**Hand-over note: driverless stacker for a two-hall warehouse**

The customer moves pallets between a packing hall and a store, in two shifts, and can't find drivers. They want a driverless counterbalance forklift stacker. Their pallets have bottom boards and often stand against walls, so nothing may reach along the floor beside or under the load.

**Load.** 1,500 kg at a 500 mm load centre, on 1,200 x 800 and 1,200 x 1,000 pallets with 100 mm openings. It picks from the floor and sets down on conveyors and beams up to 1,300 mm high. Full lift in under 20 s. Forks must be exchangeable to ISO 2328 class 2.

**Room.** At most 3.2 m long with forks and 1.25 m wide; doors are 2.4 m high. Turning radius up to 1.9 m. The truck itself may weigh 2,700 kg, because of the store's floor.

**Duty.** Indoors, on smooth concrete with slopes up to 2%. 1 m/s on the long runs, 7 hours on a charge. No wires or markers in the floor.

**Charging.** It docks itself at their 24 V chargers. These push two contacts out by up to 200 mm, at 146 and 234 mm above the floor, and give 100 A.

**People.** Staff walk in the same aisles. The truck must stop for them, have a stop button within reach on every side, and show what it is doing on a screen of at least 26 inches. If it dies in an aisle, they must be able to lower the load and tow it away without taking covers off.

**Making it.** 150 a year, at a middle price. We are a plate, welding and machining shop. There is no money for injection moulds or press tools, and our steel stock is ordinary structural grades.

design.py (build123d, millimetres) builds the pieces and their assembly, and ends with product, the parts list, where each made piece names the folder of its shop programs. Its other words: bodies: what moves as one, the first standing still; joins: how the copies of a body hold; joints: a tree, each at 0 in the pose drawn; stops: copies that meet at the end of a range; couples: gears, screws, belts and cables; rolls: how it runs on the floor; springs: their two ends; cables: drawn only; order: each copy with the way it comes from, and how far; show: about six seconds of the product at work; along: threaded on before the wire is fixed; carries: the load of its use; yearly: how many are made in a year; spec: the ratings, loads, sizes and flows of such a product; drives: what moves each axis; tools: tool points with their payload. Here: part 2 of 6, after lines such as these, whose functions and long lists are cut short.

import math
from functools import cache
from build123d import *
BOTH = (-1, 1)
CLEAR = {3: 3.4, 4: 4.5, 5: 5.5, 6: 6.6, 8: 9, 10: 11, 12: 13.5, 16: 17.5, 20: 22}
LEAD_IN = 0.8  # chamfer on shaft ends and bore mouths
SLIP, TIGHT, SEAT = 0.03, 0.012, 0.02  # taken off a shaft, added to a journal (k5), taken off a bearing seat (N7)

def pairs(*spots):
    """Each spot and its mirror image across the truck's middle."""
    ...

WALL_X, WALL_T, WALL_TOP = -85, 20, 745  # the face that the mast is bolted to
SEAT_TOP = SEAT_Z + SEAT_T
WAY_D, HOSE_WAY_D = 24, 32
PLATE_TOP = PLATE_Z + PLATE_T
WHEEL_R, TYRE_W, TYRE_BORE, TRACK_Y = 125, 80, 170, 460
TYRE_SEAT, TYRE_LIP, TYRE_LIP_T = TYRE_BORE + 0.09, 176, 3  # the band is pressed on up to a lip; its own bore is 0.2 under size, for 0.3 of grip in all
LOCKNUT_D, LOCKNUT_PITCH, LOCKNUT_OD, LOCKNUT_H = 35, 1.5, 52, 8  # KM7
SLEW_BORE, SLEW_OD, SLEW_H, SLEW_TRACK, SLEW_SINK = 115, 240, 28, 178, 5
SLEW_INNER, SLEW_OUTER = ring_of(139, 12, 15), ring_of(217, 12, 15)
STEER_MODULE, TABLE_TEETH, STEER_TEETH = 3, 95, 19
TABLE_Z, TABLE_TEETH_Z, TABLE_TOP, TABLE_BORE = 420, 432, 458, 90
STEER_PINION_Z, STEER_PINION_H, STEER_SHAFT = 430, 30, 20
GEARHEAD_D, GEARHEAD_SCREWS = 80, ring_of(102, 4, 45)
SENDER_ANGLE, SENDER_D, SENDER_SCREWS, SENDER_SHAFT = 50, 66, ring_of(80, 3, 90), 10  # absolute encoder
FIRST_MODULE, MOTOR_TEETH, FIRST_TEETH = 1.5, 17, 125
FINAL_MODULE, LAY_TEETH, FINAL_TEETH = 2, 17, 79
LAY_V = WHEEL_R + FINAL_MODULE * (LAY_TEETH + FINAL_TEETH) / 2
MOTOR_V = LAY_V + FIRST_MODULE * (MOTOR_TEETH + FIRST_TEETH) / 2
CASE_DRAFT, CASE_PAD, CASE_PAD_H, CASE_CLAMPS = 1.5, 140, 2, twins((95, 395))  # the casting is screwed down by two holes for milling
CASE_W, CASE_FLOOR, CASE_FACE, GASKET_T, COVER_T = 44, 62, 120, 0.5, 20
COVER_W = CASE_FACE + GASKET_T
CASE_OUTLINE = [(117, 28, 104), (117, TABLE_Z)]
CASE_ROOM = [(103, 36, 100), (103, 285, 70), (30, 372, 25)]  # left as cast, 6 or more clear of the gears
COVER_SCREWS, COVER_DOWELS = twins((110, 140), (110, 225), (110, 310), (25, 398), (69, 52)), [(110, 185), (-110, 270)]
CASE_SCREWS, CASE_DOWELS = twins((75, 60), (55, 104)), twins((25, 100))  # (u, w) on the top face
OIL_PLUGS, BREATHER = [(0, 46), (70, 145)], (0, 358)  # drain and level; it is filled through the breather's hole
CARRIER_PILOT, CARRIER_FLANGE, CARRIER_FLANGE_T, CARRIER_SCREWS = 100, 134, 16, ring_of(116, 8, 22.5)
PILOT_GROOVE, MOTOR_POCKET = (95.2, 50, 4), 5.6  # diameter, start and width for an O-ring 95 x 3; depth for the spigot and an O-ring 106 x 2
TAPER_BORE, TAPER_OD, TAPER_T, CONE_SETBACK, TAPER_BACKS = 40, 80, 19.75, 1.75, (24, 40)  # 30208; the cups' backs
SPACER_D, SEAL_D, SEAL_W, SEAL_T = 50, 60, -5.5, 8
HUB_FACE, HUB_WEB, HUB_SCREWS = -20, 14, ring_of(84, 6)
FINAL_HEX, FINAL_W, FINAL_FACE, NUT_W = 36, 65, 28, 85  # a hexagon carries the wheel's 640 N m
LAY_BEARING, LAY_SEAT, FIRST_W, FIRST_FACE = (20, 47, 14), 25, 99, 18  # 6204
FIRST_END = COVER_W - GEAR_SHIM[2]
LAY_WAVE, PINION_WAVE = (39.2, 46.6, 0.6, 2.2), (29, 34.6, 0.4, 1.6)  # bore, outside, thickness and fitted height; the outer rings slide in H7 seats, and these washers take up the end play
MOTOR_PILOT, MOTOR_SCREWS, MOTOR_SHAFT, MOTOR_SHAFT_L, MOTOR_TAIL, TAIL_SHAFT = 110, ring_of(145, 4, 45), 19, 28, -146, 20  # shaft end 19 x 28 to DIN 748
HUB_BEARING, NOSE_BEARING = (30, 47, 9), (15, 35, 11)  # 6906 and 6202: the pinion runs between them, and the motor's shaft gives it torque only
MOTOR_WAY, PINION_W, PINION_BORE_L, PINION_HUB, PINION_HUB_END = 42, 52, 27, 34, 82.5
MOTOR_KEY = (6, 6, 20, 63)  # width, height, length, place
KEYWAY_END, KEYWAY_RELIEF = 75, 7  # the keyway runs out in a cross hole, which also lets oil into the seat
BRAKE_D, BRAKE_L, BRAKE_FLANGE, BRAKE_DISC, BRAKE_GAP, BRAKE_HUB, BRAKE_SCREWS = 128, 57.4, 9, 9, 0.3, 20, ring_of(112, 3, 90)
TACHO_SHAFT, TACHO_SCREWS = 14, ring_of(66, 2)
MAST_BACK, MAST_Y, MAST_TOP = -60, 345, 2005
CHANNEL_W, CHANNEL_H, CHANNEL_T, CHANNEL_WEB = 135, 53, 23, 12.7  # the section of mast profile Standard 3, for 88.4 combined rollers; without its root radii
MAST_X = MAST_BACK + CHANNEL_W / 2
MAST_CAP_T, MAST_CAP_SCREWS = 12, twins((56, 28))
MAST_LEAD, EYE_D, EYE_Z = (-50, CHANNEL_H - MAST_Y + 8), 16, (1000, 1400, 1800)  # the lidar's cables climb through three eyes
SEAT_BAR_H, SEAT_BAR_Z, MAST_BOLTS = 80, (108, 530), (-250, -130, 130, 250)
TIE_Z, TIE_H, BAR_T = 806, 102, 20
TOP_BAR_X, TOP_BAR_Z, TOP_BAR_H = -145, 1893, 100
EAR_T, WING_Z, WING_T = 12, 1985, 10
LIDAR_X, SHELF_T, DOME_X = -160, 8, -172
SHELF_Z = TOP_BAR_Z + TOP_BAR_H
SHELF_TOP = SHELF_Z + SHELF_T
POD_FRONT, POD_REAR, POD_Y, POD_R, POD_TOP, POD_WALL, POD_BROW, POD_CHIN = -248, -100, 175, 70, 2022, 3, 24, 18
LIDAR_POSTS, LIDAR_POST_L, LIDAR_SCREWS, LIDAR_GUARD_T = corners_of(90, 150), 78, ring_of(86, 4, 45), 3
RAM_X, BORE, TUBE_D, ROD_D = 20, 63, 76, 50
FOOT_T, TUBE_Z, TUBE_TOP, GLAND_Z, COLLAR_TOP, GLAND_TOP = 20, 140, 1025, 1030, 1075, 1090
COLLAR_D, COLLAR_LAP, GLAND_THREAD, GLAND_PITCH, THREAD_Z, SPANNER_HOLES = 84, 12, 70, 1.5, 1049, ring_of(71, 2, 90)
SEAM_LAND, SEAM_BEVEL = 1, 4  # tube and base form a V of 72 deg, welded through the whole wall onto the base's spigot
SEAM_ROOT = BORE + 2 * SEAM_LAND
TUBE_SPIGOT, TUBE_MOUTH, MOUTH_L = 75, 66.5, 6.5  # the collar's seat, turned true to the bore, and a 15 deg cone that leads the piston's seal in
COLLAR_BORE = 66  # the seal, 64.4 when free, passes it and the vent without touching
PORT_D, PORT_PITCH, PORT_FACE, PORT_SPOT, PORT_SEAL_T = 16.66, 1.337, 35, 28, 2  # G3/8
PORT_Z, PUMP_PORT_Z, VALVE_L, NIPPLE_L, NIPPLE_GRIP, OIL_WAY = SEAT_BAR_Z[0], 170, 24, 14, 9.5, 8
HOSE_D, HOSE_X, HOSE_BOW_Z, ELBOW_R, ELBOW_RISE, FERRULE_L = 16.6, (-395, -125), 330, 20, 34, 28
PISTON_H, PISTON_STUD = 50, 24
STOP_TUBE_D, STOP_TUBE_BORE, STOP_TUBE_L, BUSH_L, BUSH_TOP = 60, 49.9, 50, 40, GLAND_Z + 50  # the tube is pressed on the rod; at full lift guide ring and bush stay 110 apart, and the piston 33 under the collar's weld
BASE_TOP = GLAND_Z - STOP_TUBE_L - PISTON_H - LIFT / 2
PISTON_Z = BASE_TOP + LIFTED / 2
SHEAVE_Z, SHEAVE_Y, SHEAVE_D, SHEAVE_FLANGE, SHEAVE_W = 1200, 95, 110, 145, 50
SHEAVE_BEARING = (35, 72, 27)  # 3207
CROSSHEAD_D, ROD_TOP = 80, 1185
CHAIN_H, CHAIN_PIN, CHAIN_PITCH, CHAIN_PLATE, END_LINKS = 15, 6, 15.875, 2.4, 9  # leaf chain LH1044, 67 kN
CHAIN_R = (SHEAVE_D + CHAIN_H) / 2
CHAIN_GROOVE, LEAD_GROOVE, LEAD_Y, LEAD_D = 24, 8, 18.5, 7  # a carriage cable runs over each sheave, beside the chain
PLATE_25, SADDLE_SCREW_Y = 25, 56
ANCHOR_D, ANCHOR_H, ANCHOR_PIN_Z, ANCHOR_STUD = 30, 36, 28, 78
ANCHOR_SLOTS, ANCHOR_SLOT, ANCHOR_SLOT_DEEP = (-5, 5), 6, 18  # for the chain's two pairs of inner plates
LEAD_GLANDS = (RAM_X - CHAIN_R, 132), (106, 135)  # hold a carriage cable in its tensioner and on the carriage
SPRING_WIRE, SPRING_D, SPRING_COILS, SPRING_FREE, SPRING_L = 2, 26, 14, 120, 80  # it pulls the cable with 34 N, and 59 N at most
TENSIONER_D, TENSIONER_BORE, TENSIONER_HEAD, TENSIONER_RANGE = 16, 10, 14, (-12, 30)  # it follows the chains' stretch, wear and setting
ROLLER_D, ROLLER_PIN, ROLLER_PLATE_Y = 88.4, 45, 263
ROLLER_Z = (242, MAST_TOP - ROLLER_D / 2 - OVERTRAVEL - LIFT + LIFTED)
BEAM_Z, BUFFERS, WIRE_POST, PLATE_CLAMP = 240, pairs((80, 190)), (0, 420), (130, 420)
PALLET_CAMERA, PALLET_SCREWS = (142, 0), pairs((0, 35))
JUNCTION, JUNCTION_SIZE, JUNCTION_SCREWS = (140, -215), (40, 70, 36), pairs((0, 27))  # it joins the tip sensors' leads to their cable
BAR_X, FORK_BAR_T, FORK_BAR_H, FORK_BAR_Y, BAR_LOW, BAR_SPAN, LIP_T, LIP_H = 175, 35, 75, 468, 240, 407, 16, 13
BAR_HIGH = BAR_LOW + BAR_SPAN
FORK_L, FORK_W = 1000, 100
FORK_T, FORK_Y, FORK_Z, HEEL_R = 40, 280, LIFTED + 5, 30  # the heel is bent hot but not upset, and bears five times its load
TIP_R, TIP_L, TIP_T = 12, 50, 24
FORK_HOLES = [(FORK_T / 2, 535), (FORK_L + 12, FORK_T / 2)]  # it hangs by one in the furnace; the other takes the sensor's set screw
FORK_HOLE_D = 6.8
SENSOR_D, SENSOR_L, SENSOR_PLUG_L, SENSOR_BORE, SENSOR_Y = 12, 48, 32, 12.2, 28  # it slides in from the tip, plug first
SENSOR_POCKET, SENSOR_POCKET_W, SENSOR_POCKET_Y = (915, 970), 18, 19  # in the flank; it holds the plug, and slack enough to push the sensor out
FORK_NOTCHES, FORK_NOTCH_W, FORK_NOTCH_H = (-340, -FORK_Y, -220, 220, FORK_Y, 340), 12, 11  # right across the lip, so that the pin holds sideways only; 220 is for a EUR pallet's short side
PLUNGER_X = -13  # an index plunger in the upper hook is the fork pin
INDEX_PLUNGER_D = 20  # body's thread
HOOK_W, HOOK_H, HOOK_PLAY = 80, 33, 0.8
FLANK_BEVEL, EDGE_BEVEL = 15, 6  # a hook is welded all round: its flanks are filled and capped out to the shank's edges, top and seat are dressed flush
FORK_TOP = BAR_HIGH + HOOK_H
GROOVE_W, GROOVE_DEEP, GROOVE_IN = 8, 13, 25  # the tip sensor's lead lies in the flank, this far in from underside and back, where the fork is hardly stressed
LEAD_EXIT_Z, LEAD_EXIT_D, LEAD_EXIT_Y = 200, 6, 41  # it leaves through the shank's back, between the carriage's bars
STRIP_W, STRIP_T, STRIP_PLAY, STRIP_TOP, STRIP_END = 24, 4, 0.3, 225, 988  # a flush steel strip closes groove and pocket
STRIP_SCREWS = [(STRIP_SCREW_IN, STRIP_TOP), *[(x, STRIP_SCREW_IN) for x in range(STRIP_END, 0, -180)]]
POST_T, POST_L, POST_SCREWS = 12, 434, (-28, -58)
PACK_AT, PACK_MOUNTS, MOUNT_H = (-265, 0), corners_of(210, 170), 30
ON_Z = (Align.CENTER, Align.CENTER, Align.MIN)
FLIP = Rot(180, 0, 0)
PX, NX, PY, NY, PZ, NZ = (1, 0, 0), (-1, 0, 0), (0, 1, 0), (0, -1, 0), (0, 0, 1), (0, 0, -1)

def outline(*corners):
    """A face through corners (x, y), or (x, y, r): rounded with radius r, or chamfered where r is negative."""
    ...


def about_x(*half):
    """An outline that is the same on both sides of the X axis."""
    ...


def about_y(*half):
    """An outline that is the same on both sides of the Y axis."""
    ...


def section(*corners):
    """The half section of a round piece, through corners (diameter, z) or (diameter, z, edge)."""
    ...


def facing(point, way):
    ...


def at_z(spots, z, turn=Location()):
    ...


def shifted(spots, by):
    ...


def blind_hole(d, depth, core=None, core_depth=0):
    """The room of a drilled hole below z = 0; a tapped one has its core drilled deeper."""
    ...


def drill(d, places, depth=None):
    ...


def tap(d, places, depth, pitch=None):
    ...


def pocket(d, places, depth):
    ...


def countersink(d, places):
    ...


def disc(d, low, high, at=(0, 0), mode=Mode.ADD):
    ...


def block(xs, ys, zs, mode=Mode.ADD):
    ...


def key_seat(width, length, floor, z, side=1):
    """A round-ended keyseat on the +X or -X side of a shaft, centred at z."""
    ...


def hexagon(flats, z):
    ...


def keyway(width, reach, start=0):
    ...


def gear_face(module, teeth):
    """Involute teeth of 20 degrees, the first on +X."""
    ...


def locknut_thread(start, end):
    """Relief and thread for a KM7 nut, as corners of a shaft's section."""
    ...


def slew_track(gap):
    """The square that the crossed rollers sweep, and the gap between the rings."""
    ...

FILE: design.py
def make_slew_inner_ring():
    with BuildPart() as ring:
        revolve(section(*slew_track(0), (SLEW_BORE, SLEW_H, -1.4), (SLEW_BORE, 0, -1.4)), Axis.Z)
        drill(CLEAR[8], SLEW_INNER)
        pocket(14, at_z(SLEW_INNER, SLEW_H), 8.6)
    return ring.part


def make_steering_motor():
    """Planetary head and servo; the flange lies on z = 0."""
    with BuildPart() as motor:
        revolve(section((0, -30), (STEER_SHAFT + 0.1, -30), (STEER_SHAFT + 0.1, -50), (GEARHEAD_D - 0.05, -50, -1), (GEARHEAD_D - 0.05, 0), (120, 0), (120, 10, -1), (80, 10), (80, 62, -2), (0, 62)), Axis.Z)
        with BuildSketch(Plane.XY.offset(62)):
            RectangleRounded(60, 60, 7)
        extrude(amount=118)
        disc(56, 180, 205)
        block((-14, 14), (30, 44), (150, 176))  # power and encoder socket
        drill(CLEAR[8], GEARHEAD_SCREWS)
    return motor.part


STEER_SHAFT_END = STEER_PINION_Z + 1 - PLATE_TOP
STEER_KEY = (6, 6, 25, STEER_PINION_Z + STEER_PINION_H / 2 - PLATE_TOP)  # width, height, length, place


def make_steering_shaft():
    top = STEER_PINION_Z + STEER_PINION_H - PLATE_TOP
    with BuildPart() as shaft:
        revolve(section((0, STEER_SHAFT_END), (STEER_SHAFT - 0.02, STEER_SHAFT_END, -LEAD_IN), (STEER_SHAFT - 0.02, top), (28, top), (28, -50.1), (STEER_SHAFT, -50.1), (STEER_SHAFT, -30.1), (0, -30.1)), Axis.Z)
        key_seat(STEER_KEY[0], STEER_KEY[2], STEER_SHAFT / 2 - 3.5, STEER_KEY[3])
        pocket(6, [Pos(0, 0, STEER_SHAFT_END) * FLIP], 16)
    return shaft.part


def make_steering_pinion():
    with BuildPart() as pinion:
        extrude(gear_face(STEER_MODULE, STEER_TEETH), amount=STEER_PINION_H)
        revolve(section((0, 0), (STEER_SHAFT + 1, 0), (STEER_SHAFT, 0.5), (STEER_SHAFT, STEER_PINION_H - 0.5), (STEER_SHAFT + 1, STEER_PINION_H), (0, STEER_PINION_H)), Axis.Z, mode=Mode.SUBTRACT)
        keyway(STEER_KEY[0], STEER_SHAFT / 2 + 2.8)
    return pinion.part


def make_angle_encoder():
    with BuildPart() as encoder:
        revolve(section((0, -10), (SENDER_SHAFT + 0.1, -10), (SENDER_SHAFT + 0.1, -30), (SENDER_D - 0.05, -30, -1), (SENDER_D - 0.05, 0), (92, 0), (92, 5, -1), (58, 5), (58, 48, -2), (16, 48), (16, 60), (0, 60)), Axis.Z)
        drill(CLEAR[5], SENDER_SCREWS)
    return encoder.part


SENDER_PINION_Z, SENDER_PIN_Z = TABLE_TEETH_Z + 8, 26


def make_angle_shaft():
    with BuildPart() as shaft:
        disc(SENDER_SHAFT, SENDER_PINION_Z - PLATE_TOP, -10.1)
        drill(3, [facing((0, 0, SENDER_PINION_Z + SENDER_PIN_Z - PLATE_TOP), PY)])
    return shaft.part


def make_angle_pinion():
    with BuildPart() as pinion:
        extrude(gear_face(STEER_MODULE, STEER_TEETH), amount=12)
        revolve(section((0, 12), (24, 12), (24, 33, -LEAD_IN), (0, 33)), Axis.Z)
        drill(SENDER_SHAFT, [(0, 0)])
        drill(3, [facing((0, 0, SENDER_PIN_Z), PY)])
    return pinion.part


def make_barrel_sensor():
    """M12 x 1 barrel; the sensing face is at z = 0."""
    with BuildPart() as sensor:
        revolve(section((0, 0), (12, 0, -0.6), (12, 40), (9, 40), (9, 48), (0, 48)), Axis.Z)
    return sensor.part


# ---------------------------------------------------------------- traction

def case_casting(stock=0):
    """The gear case as it is cast, with this much stock on its joint face, its pad and its top."""
    face, back, (half, low, radius) = CASE_FACE + stock, CASE_W + CASE_PAD_H, CASE_OUTLINE[0]
    parting = Pos(0, 0, CASE_FLOOR) * about_y((half + 1.5, low - 1.5, radius + 1.5), (half + 1.5, TABLE_Z + 2 + stock))
    with BuildPart() as casting:
        extrude(parting, amount=face - CASE_FLOOR, taper=CASE_DRAFT)
        extrude(-parting, amount=CASE_FLOOR - back, taper=CASE_DRAFT)
        extrude(Pos(0, 0, back) * -about_y((CASE_PAD / 2, 50, 20), (CASE_PAD / 2, TABLE_Z - 5, 10)), amount=CASE_PAD_H + stock, taper=50)
        with BuildPart(mode=Mode.SUBTRACT) as room:
            extrude(Pos(0, 0, CASE_FACE + 4) * -about_y(*CASE_ROOM), amount=CASE_FACE + 4 - CASE_FLOOR, taper=CASE_DRAFT)
            fillet(room.edges().group_by(Axis.Z)[0], 3)
    return casting.part


def make_gear_case():
    top = lambda spots: [facing((u, TABLE_Z, w), PY) for u, w in spots]
    motor_screws = shifted(MOTOR_SCREWS, (0, MOTOR_V))
    with BuildPart() as case:
        add(case_casting())
        split(bisect_by=Plane((0, TABLE_Z, 0), z_dir=NY))
        drill(CLEAR[8], CASE_CLAMPS)
        with Locations(Pos(0, WHEEL_R, CASE_W) * FLIP):
            CounterSinkHole(CARRIER_PILOT / 2, CARRIER_PILOT / 2 + 1, counter_sink_angle=90)
        pocket(LAY_BEARING[1], [(0, LAY_V, CASE_FLOOR)], LAY_BEARING[2])
        pocket(36, [(0, LAY_V, CASE_FLOOR)], LAY_BEARING[2] + 1)
        drill(MOTOR_WAY, [(0, MOTOR_V)])
        pocket(HUB_BEARING[1], [(0, MOTOR_V, CASE_FLOOR)], HUB_BEARING[2])
        disc(MOTOR_PILOT, CASE_W, CASE_W + MOTOR_POCKET, (0, MOTOR_V), Mode.SUBTRACT)
        tap(8, at_z(shifted(CARRIER_SCREWS, (0, WHEEL_R)), CASE_W, FLIP), 11)
        drill(8, [spot for spot in motor_screws if spot[1] < MOTOR_V])  # these two open above the oil; their screws go in with thread sealant
        tap(8, at_z([spot for spot in motor_screws if spot[1] > MOTOR_V], CASE_W, FLIP), 18)
        tap(6, at_z(COVER_SCREWS, CASE_FACE), 13)
        drill(5, at_z(COVER_DOWELS, CASE_FACE), 12)
        tap(12, top(CASE_SCREWS), 23)
        drill(8, top(CASE_DOWELS), 14)
    return case.part


def make_case_gasket():
    with BuildPart() as gasket:
        with BuildSketch():
            add(about_y(*CASE_OUTLINE))
            add(about_y(*CASE_ROOM), mode=Mode.SUBTRACT)
        extrude(amount=GASKET_T)
        drill(CLEAR[6], COVER_SCREWS)
        drill(CLEAR[5], COVER_DOWELS)
    return gasket.part


COVER_SEATS = [(v, outside, width + wave[3]) for v, (_, outside, width), wave in ((LAY_V, LAY_BEARING, LAY_WAVE), (MOTOR_V, NOSE_BEARING, PINION_WAVE))]


def make_case_cover():
    with BuildPart() as cover:
        extrude(about_y(*CASE_OUTLINE), amount=COVER_T)
        for v, outside, depth in COVER_SEATS:
            disc(outside, 0, depth, (0, v), Mode.SUBTRACT)
        drill(CLEAR[6], COVER_SCREWS)
        drill(5, COVER_DOWELS)
        drill(12, [*OIL_PLUGS, BREATHER])
    return cover.part


def make_bearing_carrier():
    flange, end, pilot, seat = CASE_W - CARRIER_FLANGE_T, CASE_FLOOR - 2, CARRIER_PILOT - SLIP, TAPER_OD - SEAT
    floor, start, width = PILOT_GROOVE
    with BuildPart() as carrier:
        revolve(section((seat, SEAL_W, -LEAD_IN), (98, SEAL_W, -2), (98, flange), (CARRIER_FLANGE, flange, -1), (CARRIER_FLANGE, CASE_W, -1), (pilot, CASE_W),
                        (pilot, start), (floor, start), (floor, start + width), (pilot, start + width), (pilot, end, -LEAD_IN), (seat, end, -LEAD_IN),
                        (seat, TAPER_BACKS[1]), (70, TAPER_BACKS[1]), (70, TAPER_BACKS[0]), (seat, TAPER_BACKS[0])), Axis.Z)
        drill(CLEAR[8], CARRIER_SCREWS)
    return carrier.part


def make_taper_cup():
    with BuildPart() as cup:
        revolve(section((64.8, 0), (TAPER_OD, 0, 1.5), (TAPER_OD, 16), (72.7, 16)), Axis.Z)
    return cup.part


def make_taper_cone():
    """The inner ring, with its rollers as one band."""
    with BuildPart() as cone:
        revolve(section((TAPER_BORE, CONE_SETBACK), (50, CONE_SETBACK), (50, 3.5), (66.45, 3.5), (72.6, 16), (56, 17), (56, TAPER_T), (TAPER_BORE, TAPER_T, 1.5)), Axis.Z)
    return cone.part


def make_cone_spacer():
    """Ground to the length that sets the bearings, so that the nut can clamp gear, cones and spacer hard against the shaft's shoulder."""
    bore, start, end = TAPER_BORE + 0.3, TAPER_BACKS[0] - CONE_SETBACK, TAPER_BACKS[1] + CONE_SETBACK
    with BuildPart() as spacer:
        revolve(section((bore, start, -0.5), (SPACER_D, start, -0.5), (SPACER_D, end, -0.5), (bore, end, -0.5)), Axis.Z)
    return spacer.part


def make_lip_seal(bore, outside, width):
    with BuildPart() as seal:
        revolve(section((bore + 3, 0), (outside, 0, -0.5), (outside, width, -0.5), (outside - 4, width), (outside - 4, 2), (bore + 5, 2), (bore + 5, width - 1), (bore + 2, width - 1), (bore, width - 3), (bore, width - 4)), Axis.Z)
    return seal.part


FINAL_SEAT = TAPER_BACKS[1] + TAPER_T
HEX_FLATS, HEX_CORNERS = FINAL_HEX - 0.06, TAPER_BORE - 0.3
WHEEL_SHAFT_END = NUT_W + LOCKNUT_H + 3


def make_wheel_shaft():
    cone, flange, seat = TAPER_BACKS[0] - TAPER_T, SEAL_W - 1.5, HEX_CORNERS
    with BuildPart() as shaft:
        revolve(section((0, HUB_FACE - 12), (40 - SLIP, HUB_FACE - 12, -LEAD_IN), (40 - SLIP, HUB_FACE), (110, HUB_FACE, -1), (110, flange, -1), (SEAL_D, flange), (SEAL_D, cone - 1, -1), (52, cone - 1), (52, cone),
                        (TAPER_BORE + TIGHT, cone), (TAPER_BORE + TIGHT, FINAL_SEAT - 2.5), (seat, FINAL_SEAT - 1.5), (seat, NUT_W - 1, -0.5), *locknut_thread(NUT_W - 1, WHEEL_SHAFT_END)), Axis.Z)
        with BuildSketch(Plane.XY.offset(FINAL_SEAT - 1)):
            Circle(TAPER_BORE)
            add(hexagon(HEX_FLATS, 0), mode=Mode.SUBTRACT)
        extrude(amount=NUT_W - FINAL_SEAT, mode=Mode.SUBTRACT)
        drill(10, HUB_SCREWS)
    return shaft.part


def make_drive_hub():
    half, lip = TYRE_W / 2, -TYRE_W / 2 - TYRE_LIP_T
    with BuildPart() as hub:
        revolve(section((40, HUB_FACE - HUB_WEB, -LEAD_IN), (144, HUB_FACE - HUB_WEB), (144, lip, -1), (TYRE_LIP, lip, -1), (TYRE_LIP, -half), (TYRE_SEAT, -half), (TYRE_SEAT, half, -1.5),
                        (144, half, -1), (144, HUB_FACE), (40, HUB_FACE, -LEAD_IN)), Axis.Z)
        drill(CLEAR[10], HUB_SCREWS)
    return hub.part


def make_final_gear():
    end = FINAL_W + FINAL_FACE
    with BuildPart() as gear:
        extrude(Pos(0, 0, FINAL_W) * gear_face(FINAL_MODULE, FINAL_TEETH), amount=FINAL_FACE)
        disc(54, FINAL_SEAT, FINAL_W)
        revolve(section((0, FINAL_SEAT), (FINAL_HEX + 7, FINAL_SEAT), (FINAL_HEX - 1, FINAL_SEAT + 1), (FINAL_HEX - 1, NUT_W), (66, NUT_W), (66, end), (0, end)), Axis.Z, mode=Mode.SUBTRACT)
        extrude(hexagon(FINAL_HEX, FINAL_SEAT), amount=NUT_W - FINAL_SEAT, mode=Mode.SUBTRACT)
    return gear.part


FIRST_KEY, FIRST_KEYWAY = (8, 7, 18, FIRST_W + 10), LAY_SEAT / 2 + 3.3  # two keys, opposite each other


def make_lay_shaft():
    journal, width = LAY_BEARING[0] + TIGHT, LAY_BEARING[2]
    with BuildPart() as shaft:
        revolve(section((0, CASE_FLOOR - width), (journal, CASE_FLOOR - width, -LEAD_IN), (journal, CASE_FLOOR), (27, CASE_FLOOR), (27, FINAL_W), (28.5, FINAL_W), (28.5, FIRST_W), (LAY_SEAT - 0.02, FIRST_W),
                        (LAY_SEAT - 0.02, FIRST_END, -0.5), (journal, FIRST_END), (journal, COVER_W + width, -LEAD_IN), (0, COVER_W + width)), Axis.Z)
        extrude(Pos(0, 0, FINAL_W - 1) * gear_face(FINAL_MODULE, LAY_TEETH), amount=FINAL_FACE + 2)
        for side in BOTH:
            key_seat(FIRST_KEY[0], FIRST_KEY[2], LAY_SEAT / 2 - 4, FIRST_KEY[3], side)
    return shaft.part


def make_first_gear():
    end = FIRST_END - 0.1
    with BuildPart() as gear:
        extrude(Pos(0, 0, FIRST_W) * gear_face(FIRST_MODULE, FIRST_TEETH), amount=FIRST_FACE)
        disc(42, FIRST_W, end)
        revolve(section((0, FIRST_W), (LAY_SEAT + 1, FIRST_W), (LAY_SEAT, FIRST_W + 0.5), (LAY_SEAT, end), (0, end)), Axis.Z, mode=Mode.SUBTRACT)
        keyway(FIRST_KEY[0], FIRST_KEYWAY, -FIRST_KEYWAY)
    return gear.part


MOTOR_KEYWAY = MOTOR_SHAFT / 2 + 2.8


def make_motor_pinion():
    """A hollow input shaft, with a journal on each side of its teeth."""
    teeth, floor, end = FIRST_W - 1, PINION_W + PINION_BORE_L, COVER_W + NOSE_BEARING[2]
    hub, nose, neck = HUB_BEARING[0] + TIGHT, NOSE_BEARING[0] + TIGHT, 20.5
    with BuildPart() as pinion:
        revolve(section((MOTOR_SHAFT, PINION_W, -0.5), (hub, PINION_W, -0.5), (hub, CASE_FLOOR), (PINION_HUB, CASE_FLOOR), (PINION_HUB, PINION_HUB_END, -0.5), (neck, PINION_HUB_END),
                        (neck, COVER_W), (nose, COVER_W), (nose, end, -LEAD_IN), (0, end), (0, floor), (MOTOR_SHAFT, floor)), Axis.Z)
        extrude(Pos(0, 0, teeth) * gear_face(FIRST_MODULE, MOTOR_TEETH), amount=FIRST_FACE + 2)
        block((0, MOTOR_KEYWAY), (-MOTOR_KEY[0] / 2, MOTOR_KEY[0] / 2), (PINION_W, KEYWAY_END), Mode.SUBTRACT)
        pocket(KEYWAY_RELIEF, [facing((PINION_HUB / 2, 0, KEYWAY_END), PX)], PINION_HUB / 2)
    return pinion.part


def rotor_section(gap):
    return [(TAIL_SHAFT + gap, MOTOR_TAIL), (TAIL_SHAFT + gap, MOTOR_TAIL + 24 - gap), (70 + gap, MOTOR_TAIL + 24 - gap), (70 + gap, 10 + gap), (25 + gap, 10 + gap), (25 + gap, CASE_W + 4)]


def make_traction_stator():
    with BuildPart() as stator:
        with BuildSketch(Plane.XY.offset(CASE_W - 14)):
            RectangleRounded(130, 130, 12)
        extrude(amount=14)
        disc(MOTOR_PILOT - 0.04, CASE_W, CASE_W + 4)
        revolve(section((0, MOTOR_TAIL), (130, MOTOR_TAIL, -1), (130, MOTOR_TAIL + 20), (122, MOTOR_TAIL + 20), (122, CASE_W - 14), (0, CASE_W - 14)), Axis.Z)
        block((-30, 30), (50, 72), (-32, 22))  # terminal box, under the turntable's bore
        revolve(section((0, MOTOR_TAIL), *rotor_section(0.1), (0, CASE_W + 4)), Axis.Z, mode=Mode.SUBTRACT)
        drill(CLEAR[8], MOTOR_SCREWS)
        pocket(6, at_z([(u, -v) for u, v in BRAKE_SCREWS], MOTOR_TAIL, FLIP), 16)
    return stator.part


BRAKE_KEY = (6, 6, 18, MOTOR_TAIL - BRAKE_FLANGE - BRAKE_HUB / 2)


def make_traction_rotor():
    tail, step, nose = MOTOR_TAIL - BRAKE_L - 16, MOTOR_TAIL - BRAKE_FLANGE - BRAKE_HUB - 3, CASE_W + 4 + MOTOR_SHAFT_L
    with BuildPart() as rotor:
        revolve(section((0, tail), (TACHO_SHAFT, tail, -0.5), (TACHO_SHAFT, step), (TAIL_SHAFT, step, -LEAD_IN), *rotor_section(0)[1:], (MOTOR_SHAFT - 0.02, CASE_W + 4), (MOTOR_SHAFT - 0.02, nose, -LEAD_IN), (0, nose)), Axis.Z)
        key_seat(MOTOR_KEY[0], MOTOR_KEY[2], MOTOR_SHAFT / 2 - 3.5, MOTOR_KEY[3])
        key_seat(BRAKE_KEY[0], BRAKE_KEY[2], TAIL_SHAFT / 2 - 3.5, BRAKE_KEY[3])
    return rotor.part


def make_brake_body():
    """Steel friction flange, spacer sleeves, armature plate, coil body and release lever; the mounting face is z = 0."""
    armature, lever = BRAKE_FLANGE + BRAKE_DISC + BRAKE_GAP / 2, 38
    with BuildPart() as body:
        disc(BRAKE_D + 6, lever - 7, lever + 7)
        split(bisect_by=Plane.XZ, keep=Keep.BOTTOM)  # the lever's yoke
        with Locations(facing((0, BRAKE_D / 2, lever), PY)):
            Cylinder(4, 40, align=ON_Z)
            with Locations((0, 0, 30)):
                Cylinder(8, 25, align=ON_Z)
        disc(BRAKE_D, 0, BRAKE_FLANGE)
        revolve(section((0, armature), (BRAKE_D - 1, armature), (BRAKE_D - 1, armature + 7), (BRAKE_D, armature + 7), (BRAKE_D, BRAKE_L, -1), (0, BRAKE_L)), Axis.Z)
        for spot in BRAKE_SCREWS:
            disc(12, BRAKE_FLANGE, armature, spot)
        drill(35, [(0, 0)])
        drill(6.4, BRAKE_SCREWS)
        pocket(3, at_z(TACHO_SCREWS, BRAKE_L), 8)
    return body.part


def make_brake_disc():
    bore, low, high, hub = TAIL_SHAFT + 0.02, BRAKE_FLANGE + BRAKE_GAP / 2, BRAKE_FLANGE + BRAKE_DISC, BRAKE_FLANGE + BRAKE_HUB
    with BuildPart() as rotor:
        revolve(section((bore, low), (95, low), (95, high), (34, high), (34, hub), (bore, hub)), Axis.Z)
        keyway(BRAKE_KEY[0], TAIL_SHAFT / 2 + 2.8)
    return rotor.part


def make_motor_encoder():
    with BuildPart() as encoder:
        revolve(section((24.1, 0), (76, 0), (76, 2), (56, 2), (56, 22, -2), (0, 22), (0, 17), (24.1, 17)), Axis.Z)
        drill(CLEAR[3], TACHO_SCREWS)
    return encoder.part


def make_encoder_hub():
    with BuildPart() as hub:
        revolve(section((TACHO_SHAFT - TIGHT, 1), (24, 1), (24, 16), (TACHO_SHAFT - TIGHT, 16)), Axis.Z)
    return hub.part


# ---------------------------------------------------------------- mast

def make_upright():
    """Rolled mast channel; its back lies on y = 0."""
    half, length = CHANNEL_W / 2, MAST_TOP - SEAT_TOP
    with BuildPart() as upright:
        extrude(about_y((half, 0), (half, CHANNEL_H), (half - CHANNEL_T, CHANNEL_H), (half - CHANNEL_T, CHANNEL_WEB)), amount=length)
        tap(10, at_z(MAST_CAP_SCREWS, length), 21)
    return upright.part


def make_cable_eye():
    """A ring with a flat foot on its -Y side."""
    with BuildPart() as eye:
        disc(EYE_D, -5, 5)
        block((-5, 5), (-EYE_D / 2, 0), (-5, 5))
        drill(EYE_D - 4, [(0, 0)])
    return eye.part


def make_seat_bar():
    with BuildPart() as bar:
        Box(2 * MAST_Y, SEAT_BAR_H, MAST_BACK - WALL_X, align=ON_Z)
        drill(20, [(y, 0) for y in MAST_BOLTS])
        drill(HOSE_WAY_D, [(0, 0)])
    return bar.part


def make_mast_tie():
    with BuildPart() as tie:
        extrude(about_y((MAST_Y, 0, 2), (MAST_Y, TIE_H, 2)), amount=BAR_T)
    return tie.part


def make_top_bar():
    with BuildPart() as bar:
        extrude(about_y((MAST_Y - EAR_T, 0), (MAST_Y - EAR_T, TOP_BAR_H)), amount=BAR_T)
        drill(WAY_D, [(-120, TOP_BAR_H / 2)])  # the lidar's cable
    return bar.part


def make_ear():
    with BuildPart() as ear:
        extrude(outline((MAST_BACK, WING_Z), (TOP_BAR_X, WING_Z), (TOP_BAR_X, TOP_BAR_Z - 3), (-78, 1850, 90), (MAST_BACK - 4, 1790), (MAST_BACK, 1790)), amount=EAR_T)
        drill(26, [(-92, 1934)])
    return ear.part


def make_wing():
    inside = MAST_Y - EAR_T
    with BuildPart() as wing:
        extrude(outline((TOP_BAR_X, inside), (MAST_BACK, inside), (MAST_BACK, MAST_Y), (MAST_BACK + CHANNEL_W, MAST_Y), (50, 428, 25), (-95, 428, 25), (TOP_BAR_X, MAST_Y + 8)), amount=WING_T)
    return wing.part


def make_mast_cap():
    with BuildPart() as cap:
        extrude(about_y((CHANNEL_W / 2 + 2, -1, 3), (CHANNEL_W / 2 + 2, CHANNEL_H, 3)), amount=MAST_CAP_T)
        countersink(10, at_z(MAST_CAP_SCREWS, MAST_CAP_T))
    return cap.part


def make_lidar_shelf():
    with BuildPart() as shelf:
        with BuildSketch():
            RectangleRounded(110, 180, 10)
        extrude(amount=SHELF_T)
        drill(16, [(-4, 0)])
        drill(5, LIDAR_POSTS)
        drill(4, LIDAR_SCREWS)
    return shelf.part


def pod_outline(inset, rear):
    return about_x((POD_FRONT + inset, POD_Y - inset, POD_R - inset), (rear, POD_Y - inset))


def make_dome_shelf():
    with BuildPart() as shelf:
        extrude(pod_outline(POD_CHIN + 2, TOP_BAR_X + BAR_T), amount=SHELF_T)
        drill(20, [(DOME_X, 0)])
    return shelf.part


def pod_solid(inset):
    low = TOP_BAR_Z - SHELF_T + inset
    with BuildPart() as pod:
        extrude(Pos(0, 0, low) * pod_outline(inset, POD_REAR - inset), amount=POD_TOP - inset - low)
        for end, radius in ((-1, POD_BROW), (0, POD_CHIN)):
            fillet([e for e in pod.edges().group_by(Axis.Z)[end] if e.center().X < POD_REAR - 10], radius - inset)
    return pod.part


def make_lidar_housing():
    with BuildPart() as housing:
        add(pod_solid(0))
        add(pod_solid(POD_WALL), mode=Mode.SUBTRACT)
        extrude(Pos(0, 0, TOP_BAR_Z) * pod_outline(POD_CHIN + 1, POD_REAR), amount=-2 * SHELF_T, mode=Mode.SUBTRACT)
        block((TOP_BAR_X - 1, 0), (-MAST_Y, MAST_Y), (0, SHELF_Z + 1), Mode.SUBTRACT)
        for spot in shifted(LIDAR_POSTS, (LIDAR_X, 0)):
            disc(14, SHELF_TOP, POD_TOP - 1, spot)
        drill(CLEAR[5] + 0.3, at_z(shifted(LIDAR_POSTS, (LIDAR_X, 0)), POD_TOP))
        drill(78, [(LIDAR_X, 0, POD_TOP)])
    return housing.part


def make_lidar_base():
    with BuildPart() as base:
        revolve(section((0, 0), (98, 0), (98, 5), (74, 5), (74, 30, -2), (0, 30)), Axis.Z)
        drill(CLEAR[4], LIDAR_SCREWS)
    return base.part


def make_lidar_head():
    with BuildPart() as head:
        revolve(section((0, 30), (68, 30), (62, 82), (74, 84), (74, 92, -2), (0, 92)), Axis.Z)
    return head.part


def make_lidar_guard():
    with BuildPart() as guard:
        with BuildSketch():
            RectangleRounded(108, 168, 9)
        extrude(amount=LIDAR_GUARD_T)
        drill(CLEAR[5], LIDAR_POSTS)
    return guard.part


def make_guard_post():
    with BuildPart() as post:
        disc(8, 0, LIDAR_POST_L)
        drill(6, [(0, 0)])
    return post.part


def make_beacon():
    with BuildPart() as beacon:
        revolve(section((0, 14), (20, 14, -1), (20, 0), (66, 0), (66, -58, 32), (0, -58)), Axis.Z)
    return beacon.part


# ---------------------------------------------------------------- lift

def make_cylinder_foot():
    with BuildPart() as foot:
        extrude(about_x((MAST_BACK, 60), (RAM_X + 48, 60, 30)), amount=FOOT_T)
        drill(31, [(RAM_X, 0)])
    return foot.part


def make_saddle():
    with BuildPart() as saddle:
        extrude(about_x((MAST_BACK, 150), (RAM_X - 1, 150, 20)), amount=PLATE_25)
        drill(TUBE_D, [(RAM_X, 0)])
        drill(CLEAR[16], pairs((RAM_X - CHAIN_R, SHEAVE_Y)))
        drill(TENSIONER_D + 0.5, pairs(LEAD_GLANDS[0]))
        tap(10, [facing((RAM_X - 1, side * SADDLE_SCREW_Y, PLATE_25 / 2), PX) for side in BOTH], 22)
    return saddle.part


CLAMP_EAR = 22


def make_cylinder_clamp():
    with BuildPart() as clamp:
        with BuildSketch():
            Circle(TUBE_D / 2 + 12)
            add(about_x((0, 67), (CLAMP_EAR, 67, 2)))
            Circle(TUBE_D / 2, mode=Mode.SUBTRACT)
            add(about_x((-60, 70), (1, 70)), mode=Mode.SUBTRACT)
        extrude(amount=PLATE_25)
        drill(CLEAR[10], [facing((CLAMP_EAR, side * SADDLE_SCREW_Y, PLATE_25 / 2), PX) for side in BOTH])
    return clamp.part

def make_cylinder_base():
    low = SEAT_TOP + FOOT_T
    with BuildPart() as base:
        revolve(section((0, low - 16), (30, low - 16, -1), (30, low), (TUBE_D, low, -1), (TUBE_D, TUBE_Z - SEAM_BEVEL), (SEAM_ROOT, TUBE_Z),
                        (BORE - 0.2, TUBE_Z), (BORE - 0.2, BASE_TOP, -1), (0, BASE_TOP)), Axis.Z)
        drill(10, [(0, 0, BASE_TOP)], BASE_TOP - PORT_Z + 10)
        pocket(PORT_SPOT, [facing((-TUBE_D / 2, 0, PORT_Z), NX)], TUBE_D / 2 - PORT_FACE)
        with Locations(facing((-PORT_FACE, 0, PORT_Z), NX)):
            add(blind_hole(PORT_D, 15, 15.25, PORT_FACE), mode=Mode.SUBTRACT)
    return base.part


def make_cylinder_tube():
    seat = TUBE_TOP - COLLAR_LAP - 1
    with BuildPart() as tube:
        revolve(section((BORE, TUBE_Z), (SEAM_ROOT, TUBE_Z), (TUBE_D, TUBE_Z + SEAM_BEVEL), (TUBE_D, seat), (TUBE_SPIGOT - SLIP, seat), (TUBE_SPIGOT - SLIP, TUBE_TOP, -LEAD_IN),
                        (TUBE_MOUTH, TUBE_TOP), (BORE, TUBE_TOP - MOUTH_L)), Axis.Z)
    return tube.part


def make_cylinder_collar():
    """Welded on the tube's turned end; its bore centres the gland."""
    low, socket, relief = TUBE_TOP - COLLAR_LAP, TUBE_SPIGOT, THREAD_Z - 4
    with BuildPart() as collar:
        revolve(section((socket, low), (COLLAR_D, low, -0.5), (COLLAR_D, COLLAR_TOP, -0.5), (GLAND_THREAD + 1, COLLAR_TOP), (GLAND_THREAD + 1, COLLAR_TOP - 2), (GLAND_THREAD, COLLAR_TOP - 2),
                        (GLAND_THREAD, THREAD_Z), (GLAND_THREAD + 1, THREAD_Z), (GLAND_THREAD + 1, relief), (COLLAR_BORE, relief, -0.5), (COLLAR_BORE, TUBE_TOP), (socket, TUBE_TOP)), Axis.Z)
        pocket(3, [facing((-COLLAR_D / 2, 0, (TUBE_TOP + GLAND_Z) / 2), NX)], 14)  # vents the rod side
    return collar.part


def make_gland():
    """Screwed into the collar with a pin spanner; the stop tube ends the stroke against it."""
    d, relief = COLLAR_BORE - 0.08, GLAND_THREAD - 2.4
    with BuildPart() as gland:
        revolve(section((55, GLAND_Z, -0.5), (d, GLAND_Z, -1), (d, THREAD_Z), (GLAND_THREAD, THREAD_Z, -1), (GLAND_THREAD, COLLAR_TOP - 4), (relief, COLLAR_TOP - 4), (relief, COLLAR_TOP), (COLLAR_D, COLLAR_TOP),
                        (COLLAR_D, GLAND_TOP, -2), (60, GLAND_TOP, -0.5), (60, GLAND_TOP - 7), (ROD_D + 0.6, GLAND_TOP - 7), (ROD_D + 0.6, BUSH_TOP), (55, BUSH_TOP)), Axis.Z)
        drill(5, at_z(SPANNER_HOLES, GLAND_TOP), 6)
    return gland.part


def make_ring(bore, outside, width, start=0):
    with BuildPart() as ring:
        revolve(section((bore, start), (outside, start), (outside, start + width), (bore, start + width)), Axis.Z)
    return ring.part


PISTON_GROOVES = GUIDE_GROOVE, SEAL_GROOVE = (60, 6, 25), (53, 36, 8)  # diameter, start and width


def make_piston():
    d, top = BORE - 0.6, PISTON_H
    grooves = [corner for floor, z, width in PISTON_GROOVES for corner in ((d, z), (floor, z), (floor, z + width), (d, z + width))]
    with BuildPart() as piston:
        revolve(section((0, 0), (d, 0, -2), *grooves, (d, top, -1), (19.6, top), (19.6, top + 6), (PISTON_STUD, top + 6), (PISTON_STUD, top + 34, -2), (0, top + 34)), Axis.Z)
    return piston.part


ROD_L = ROD_TOP - PISTON_Z - PISTON_H


def make_piston_rod():
    with BuildPart() as rod:
        disc(ROD_D - 0.05, 0, ROD_L)
        tap(PISTON_STUD, [FLIP], 40)
        tap(12, [(0, 0, ROD_L)], 24)
    return rod.part


def make_stop_tube():
    with BuildPart() as tube:
        revolve(section((STOP_TUBE_BORE, 0), (STOP_TUBE_D, 0, -0.3), (STOP_TUBE_D, STOP_TUBE_L, -0.3), (STOP_TUBE_BORE, STOP_TUBE_L)), Axis.Z)
    return tube.part


JOURNAL = (SHEAVE_Y - SHEAVE_BEARING[2] / 2, SHEAVE_Y + SHEAVE_BEARING[2] / 2)


def make_crosshead():
    """Its axis is Z; the rod enters from -Y."""
    d, body = SHEAVE_BEARING[0] - 0.01, SHEAVE_Y - SHEAVE_W / 2 - 2
    half = [(CROSSHEAD_D, body, -3), (44, body), (44, JOURNAL[0]), (d, JOURNAL[0]), (d, JOURNAL[1]), (33, JOURNAL[1]), (33, JOURNAL[1] + 1.6), (d, JOURNAL[1] + 1.6), (d, JOURNAL[1] + 6, -LEAD_IN), (0, JOURNAL[1] + 6)]
    with BuildPart() as head:
        revolve(section(*[(c[0], -c[1], *c[2:]) for c in reversed(half)], *half), Axis.Z)
        pocket(ROD_D, [facing((0, -CROSSHEAD_D / 2, 0), NY)], ROD_TOP - SHEAVE_Z + CROSSHEAD_D / 2)
        pocket(20, [facing((0, CROSSHEAD_D / 2, 0), PY)], 15)
        drill(CLEAR[12], [facing((0, 0, 0), PY)])
    return head.part


def make_sheave():
    half, seat, edge = SHEAVE_W / 2, SHEAVE_BEARING[1] - SEAT, SHEAVE_BEARING[2] / 2
    groove = lambda d, middle, width: [(SHEAVE_FLANGE, middle - width / 2), (d, middle - width / 2), (d, middle + width / 2), (SHEAVE_FLANGE, middle + width / 2)]
    with BuildPart() as sheave:
        revolve(section((seat, -half, -LEAD_IN), (SHEAVE_FLANGE, -half, -2), *groove(SHEAVE_D, 0, CHAIN_GROOVE), *groove(2 * CHAIN_R - LEAD_D, LEAD_Y, LEAD_GROOVE), (SHEAVE_FLANGE, half, -0.5),
                        (50, half, -1), (50, edge + 2), (64, edge + 2), (64, edge), (seat, edge), (seat, -edge), (seat + 3, -edge), (seat + 3, -edge - 2.65), (seat, -edge - 2.65)), Axis.Z)
    return sheave.part


def make_chain_anchor():
    with BuildPart() as anchor:
        revolve(section((0, -ANCHOR_STUD), (16, -ANCHOR_STUD, -1.5), (16, -5), (13, -5), (13, 0), (ANCHOR_D, 0, -0.5), (ANCHOR_D, ANCHOR_H, -1), (0, ANCHOR_H)), Axis.Z)
        for y in ANCHOR_SLOTS:
            block((-20, 20), (y - ANCHOR_SLOT / 2, y + ANCHOR_SLOT / 2), (ANCHOR_H - ANCHOR_SLOT_DEEP, ANCHOR_H), Mode.SUBTRACT)
        drill(CHAIN_PIN, [facing((0, 0, ANCHOR_PIN_Z), PY)])
    return anchor.part


def make_anchor_pin():
    """Head on +Z, and a groove for an E-clip on -Z."""
    d, half = CHAIN_PIN - 0.04, ANCHOR_D / 2
    with BuildPart() as pin:
        revolve(section((0, -half - 3), (d, -half - 3, -0.5), (d, -half - 1.05), (5, -half - 1.05), (5, -half - 0.3), (d, -half - 0.3), (d, half), (9, half), (9, half + 2, -0.5), (0, half + 2)), Axis.Z)
    return pin.part


@cache
def make_chain_end():
    """The links that never reach the sheave, laced 4 x 4, from the anchor's pin up."""
    inner, outer = [(y, 2) for y in ANCHOR_SLOTS], [(-8.8, 1), (0, 2), (8.8, 1)]
    with BuildPart() as chain:
        for k in range(END_LINKS):
            for y, plates in outer if k % 2 else inner:
                with BuildSketch(Plane.XZ.offset(y)):
                    with Locations((0, (k + 0.5) * CHAIN_PITCH)):
                        SlotCenterToCenter(CHAIN_PITCH, CHAIN_H, rotation=90)
                extrude(amount=plates * CHAIN_PLATE / 2, both=True)
        with Locations(*[facing((0, 0, (k + 1) * CHAIN_PITCH), PY) for k in range(END_LINKS)]):
            Cylinder(CHAIN_PIN / 2, CHAIN_GROOVE - 1.5)
        drill(CHAIN_PIN, [facing((0, 0, 0), PY)])
    return chain.part


TENSIONER_CLIP = SPRING_L + PLATE_25 - TENSIONER_RANGE[0]


def make_tensioner():
    """A hollow stem that slides in the saddle. The spring bears on z = 0, and a gland in the head grips the cable."""
    d, shoulder, clip, low = TENSIONER_D, SPRING_L - TENSIONER_RANGE[1], TENSIONER_CLIP, -TENSIONER_HEAD
    with BuildPart() as stem:
        revolve(section((0, low), (SPRING_D + 2, low, -1), (SPRING_D + 2, 0), (21, 0), (21, shoulder, -0.5), (d, shoulder),
                        (d, clip), (d - 0.8, clip), (d - 0.8, clip + 1.1), (d, clip + 1.1), (d, clip + 5, -LEAD_IN), (0, clip + 5)), Axis.Z)
        drill(TENSIONER_BORE, [(0, 0)])
        tap(16, at_z([(0, 0)], low, FLIP), 9, 1.5)
    return stem.part


def make_tensioner_spring():
    return make_ring(SPRING_D - 2 * SPRING_WIRE, SPRING_D, SPRING_L)


def make_burst_valve():
    """The thread points to -z; the hose's nut goes on the other end."""
    with BuildPart() as valve:
        with BuildSketch():
            RegularPolygon(11, 6, major_radius=False)
        extrude(amount=VALVE_L)
        disc(PORT_D, -12, VALVE_L + NIPPLE_L)
        drill(OIL_WAY, [(0, 0)])
    return valve.part


PUMP_NIPPLE_X = -75
HOSE_NUTS = [x - NIPPLE_L + NIPPLE_GRIP for x in (PACK_AT[0] + PUMP_NIPPLE_X, RAM_X - PORT_FACE - PORT_SEAL_T - VALVE_L)]  # where the rims of the swivel nuts lie


def make_hose_end(reach):
    """Swivel nut, elbow and ferrule; the nut's rim lies on x = 0, and the hose rises this far behind it."""
    with BuildPart() as end:
        with BuildLine(Plane.XZ) as path:
            FilletPolyline((0, 0), (-reach, 0), (-reach, ELBOW_RISE), radius=ELBOW_R)
        with BuildSketch(Plane.YZ):
            Circle(6)
        sweep(path=path.wire())
        extrude(Plane.YZ * hexagon(22, 0), amount=19, dir=NX)
        disc(22, ELBOW_RISE - 4, ELBOW_RISE + FERRULE_L, (-reach, 0))
        disc(HOSE_D, ELBOW_RISE, ELBOW_RISE + FERRULE_L, (-reach, 0), Mode.SUBTRACT)
        with BuildSketch(Plane.YZ):
            Circle(OIL_WAY / 2)
        sweep(path=path.wire(), mode=Mode.SUBTRACT)
        pocket(PORT_D, [facing((0, 0, 0), PX)], NIPPLE_GRIP)
    return end.part


def make_hose():
    """One bow, which lets the pack shake on its mounts."""
    (pump, ram), start = HOSE_X, PUMP_PORT_Z + ELBOW_RISE
    with BuildPart() as hose:
        with BuildLine(Plane.XZ) as path:
            Line((pump, start), (pump, HOSE_BOW_Z))
            JernArc((pump, HOSE_BOW_Z), (0, 1), (ram - pump) / 2, -180)
            Line((ram, HOSE_BOW_Z), (ram, PORT_Z + ELBOW_RISE))
        with BuildSketch(Plane((pump, 0, start))):
            Circle(HOSE_D / 2)
            Circle(OIL_WAY / 2, mode=Mode.SUBTRACT)
        sweep(path=path.wire())
    return hose.part


# ---------------------------------------------------------------- carriage and forks

def make_roller_plate():
    low = ROLLER_Z[0] - 45
    with BuildPart() as plate:
        extrude(outline((MAST_X - 45, low, 30), (BAR_X - 7, low, 20), (BAR_X - 7, BAR_LOW + LIP_H), (BAR_X, BAR_LOW + LIP_H), (BAR_X, BAR_HIGH - LIP_H), (BAR_X - 7, BAR_HIGH - LIP_H),
                        (BAR_X - 7, 675, 10), (70, 675, 20), (MAST_X - 45, 570, 40)), amount=PLATE_25)
        drill(ROLLER_PIN, [(MAST_X, z) for z in ROLLER_Z])
        drill(8, [WIRE_POST, PLATE_CLAMP])
    return plate.part


ROLLER_FACE = ROLLER_PLATE_Y + PLATE_25
ROLLER_NOSE = MAST_Y - CHANNEL_WEB - ROLLER_FACE - 0.5


def make_roller_pin():
    """Pin, core and axial roller of a combined bearing; its shoulder lies on z = 0."""
    with BuildPart() as pin:
        revolve(section((0, 1 - PLATE_25), (ROLLER_PIN - SLIP, 1 - PLATE_25, -1), (ROLLER_PIN - SLIP, 0), (59, 0), (59, 10.4), (54, 10.4), (54, 38.6), (60, 38.6), (60, 40.5), (26, 40.5), (26, ROLLER_NOSE, -1), (0, ROLLER_NOSE)), Axis.Z)
        pocket(12, [Pos(0, 0, 1 - PLATE_25) * FLIP], 26)
    return pin.part


def make_roller_ring():
    with BuildPart() as ring:
        revolve(section((54.06, 10.5), (ROLLER_D, 10.5, 2), (ROLLER_D, 40.5, 2), (60.2, 40.5), (60.2, 38.5), (54.06, 38.5)), Axis.Z)
    return ring.part


def make_roller_washer():
    with BuildPart() as washer:
        disc(60, 0, 6)
        drill(CLEAR[12], [(0, 0)])
    return washer.part


def make_anchor_beam():
    with BuildPart() as beam:
        extrude(about_x((92, 72, 15), (56, 72, 5), (56, ROLLER_PLATE_Y), (BAR_X - 7, ROLLER_PLATE_Y)), amount=PLATE_25)
        drill(CLEAR[16], pairs((RAM_X + CHAIN_R, SHEAVE_Y)))
        drill(16, [*pairs(LEAD_GLANDS[1]), JUNCTION])
        tap(5, at_z(shifted(JUNCTION_SCREWS, JUNCTION), 0, FLIP), 12)
        drill(CLEAR[6], shifted(PALLET_SCREWS, PALLET_CAMERA))
    return beam.part


def make_fork_bar():
    """The lip's front edge lies along the Y axis; the bar hangs below it."""
    with BuildPart() as bar:
        block((-FORK_BAR_T, 0), (-FORK_BAR_Y, FORK_BAR_Y), (-FORK_BAR_H, 0))
        block((-FORK_BAR_T, -LIP_T), (-FORK_BAR_Y, FORK_BAR_Y), (-LIP_H, 0), Mode.SUBTRACT)
        for y in FORK_NOTCHES:
            block((-LIP_T, 0), (y - FORK_NOTCH_W / 2, y + FORK_NOTCH_W / 2), (-FORK_NOTCH_H, 0), Mode.SUBTRACT)
        tap(10, [facing((-FORK_BAR_T / 2, side * FORK_BAR_Y, z), (0, side, 0)) for side in BOTH for z in POST_SCREWS], 22)
    return bar.part


POST_HOLES = pairs(*[(0, BAR_SPAN / 2 + drop) for drop in POST_SCREWS])


def make_end_post():
    with BuildPart() as post:
        with BuildSketch():
            RectangleRounded(FORK_BAR_T + 4, POST_L, 3)
        extrude(amount=POST_T)
        countersink(10, at_z(POST_HOLES, POST_T))
    return post.part


def round_heel(inset, top, end):
    """A line down the shank and along the blade, this far in from the fork's back and underside."""
    with BuildLine(mode=Mode.PRIVATE) as line:
        FilletPolyline((inset, top), (inset, inset), (end, inset), radius=HEEL_R + FORK_T - inset)
    return line.wire()


def heel_band(line, width):
    with BuildSketch(mode=Mode.PRIVATE) as band:
        SlotArc(line, width)
    face = band.sketch.face()
    return face if face.normal_at().Z > 0 else -face


GROOVE_LINE = (GROOVE_IN, LEAD_EXIT_Z + GROOVE_W, SENSOR_POCKET[0] + 5)
STRIP_LINE = (FORK_T / 2, STRIP_TOP, STRIP_END)
REBATE = heel_band(round_heel(*STRIP_LINE), STRIP_W + 2 * STRIP_PLAY)
SENSOR_SLOT = SlotCenterPoint((sum(SENSOR_POCKET) / 2, FORK_T / 2), (SENSOR_POCKET[1], FORK_T / 2), SENSOR_POCKET_W).face()


def make_fork():
    """The back lies on x = 0 and the underside on z = 0."""
    tip, top = FORK_T + FORK_L, FORK_TOP - FORK_Z
    with BuildPart() as fork:
        extrude(Plane.XZ * outline((0, 0, HEEL_R + FORK_T), (tip - TIP_L, 0), (tip, (FORK_T - TIP_T) / 2), (tip, (FORK_T + TIP_T) / 2), (tip - TIP_L, FORK_T),
                                   (FORK_T, FORK_T, HEEL_R), (FORK_T, top), (0, top)), amount=FORK_W / 2, both=True)
        fillet(fork.edges().filter_by(Axis.Z).group_by(Axis.X)[-1], TIP_R)
        flank = Plane.XZ.offset(-FORK_W / 2)
        extrude(flank * REBATE, amount=STRIP_T, mode=Mode.SUBTRACT)
        extrude(flank * heel_band(round_heel(*GROOVE_LINE), GROOVE_W), amount=GROOVE_DEEP, mode=Mode.SUBTRACT)
        extrude(flank * SENSOR_SLOT, amount=FORK_W / 2 - SENSOR_POCKET_Y, mode=Mode.SUBTRACT)
        holes = [facing((x, FORK_W / 2, z), PY) for x, z in FORK_HOLES]
        drill(FORK_HOLE_D, holes)
        pocket(8, holes[1:], FORK_W / 2 - SENSOR_Y)
        pocket(SENSOR_BORE, [facing((tip, SENSOR_Y, FORK_T / 2), PX)], tip - SENSOR_POCKET[1])
        pocket(LEAD_EXIT_D, [facing((0, LEAD_EXIT_Y, LEAD_EXIT_Z), NX)], GROOVE_IN)
        tap(4, [facing((x, FORK_W / 2 - STRIP_T, z), PY) for x, z in STRIP_SCREWS], 7.5)
    return fork.part


def make_fork_strip():
    """Its outside lies on z = 0."""
    with BuildPart() as strip:
        extrude(heel_band(round_heel(*STRIP_LINE), STRIP_W), amount=STRIP_T)
        countersink(4, at_z(STRIP_SCREWS, 0, FLIP))
    return strip.part


def make_tip_sensor():
    """A smooth barrel; its window is at z = 0."""
    with BuildPart() as sensor:
        revolve(section((0, 0), (SENSOR_D, 0, -0.6), (SENSOR_D, SENSOR_L, -0.6), (0, SENSOR_L)), Axis.Z)
    return sensor.part


def make_sensor_plug():
    with BuildPart() as plug:
        revolve(section((0, SENSOR_L), (10, SENSOR_L), (10, SENSOR_L + 20), (6, SENSOR_L + SENSOR_PLUG_L), (0, SENSOR_L + SENSOR_PLUG_L)), Axis.Z)
    return plug.part


def make_fork_hook():
    """Its seat lies on z = 0, and the face that is welded to the fork on x = 0."""
    with BuildPart() as hook:
        extrude(Plane.XZ * outline((0, 0, -EDGE_BEVEL), (0, HOOK_H, -EDGE_BEVEL), (-38, HOOK_H), (-38, 2 - LIP_H), (-LIP_T - 1, 2 - LIP_H), (-LIP_T - 1, 0)), amount=HOOK_W / 2, both=True)
        extrude(about_x((-38, HOOK_W / 2), (0, HOOK_W / 2, -FLANK_BEVEL)), amount=HOOK_H, both=True, mode=Mode.INTERSECT)
        drill(INDEX_PLUNGER_D, [(PLUNGER_X, 0)])
    return hook.part
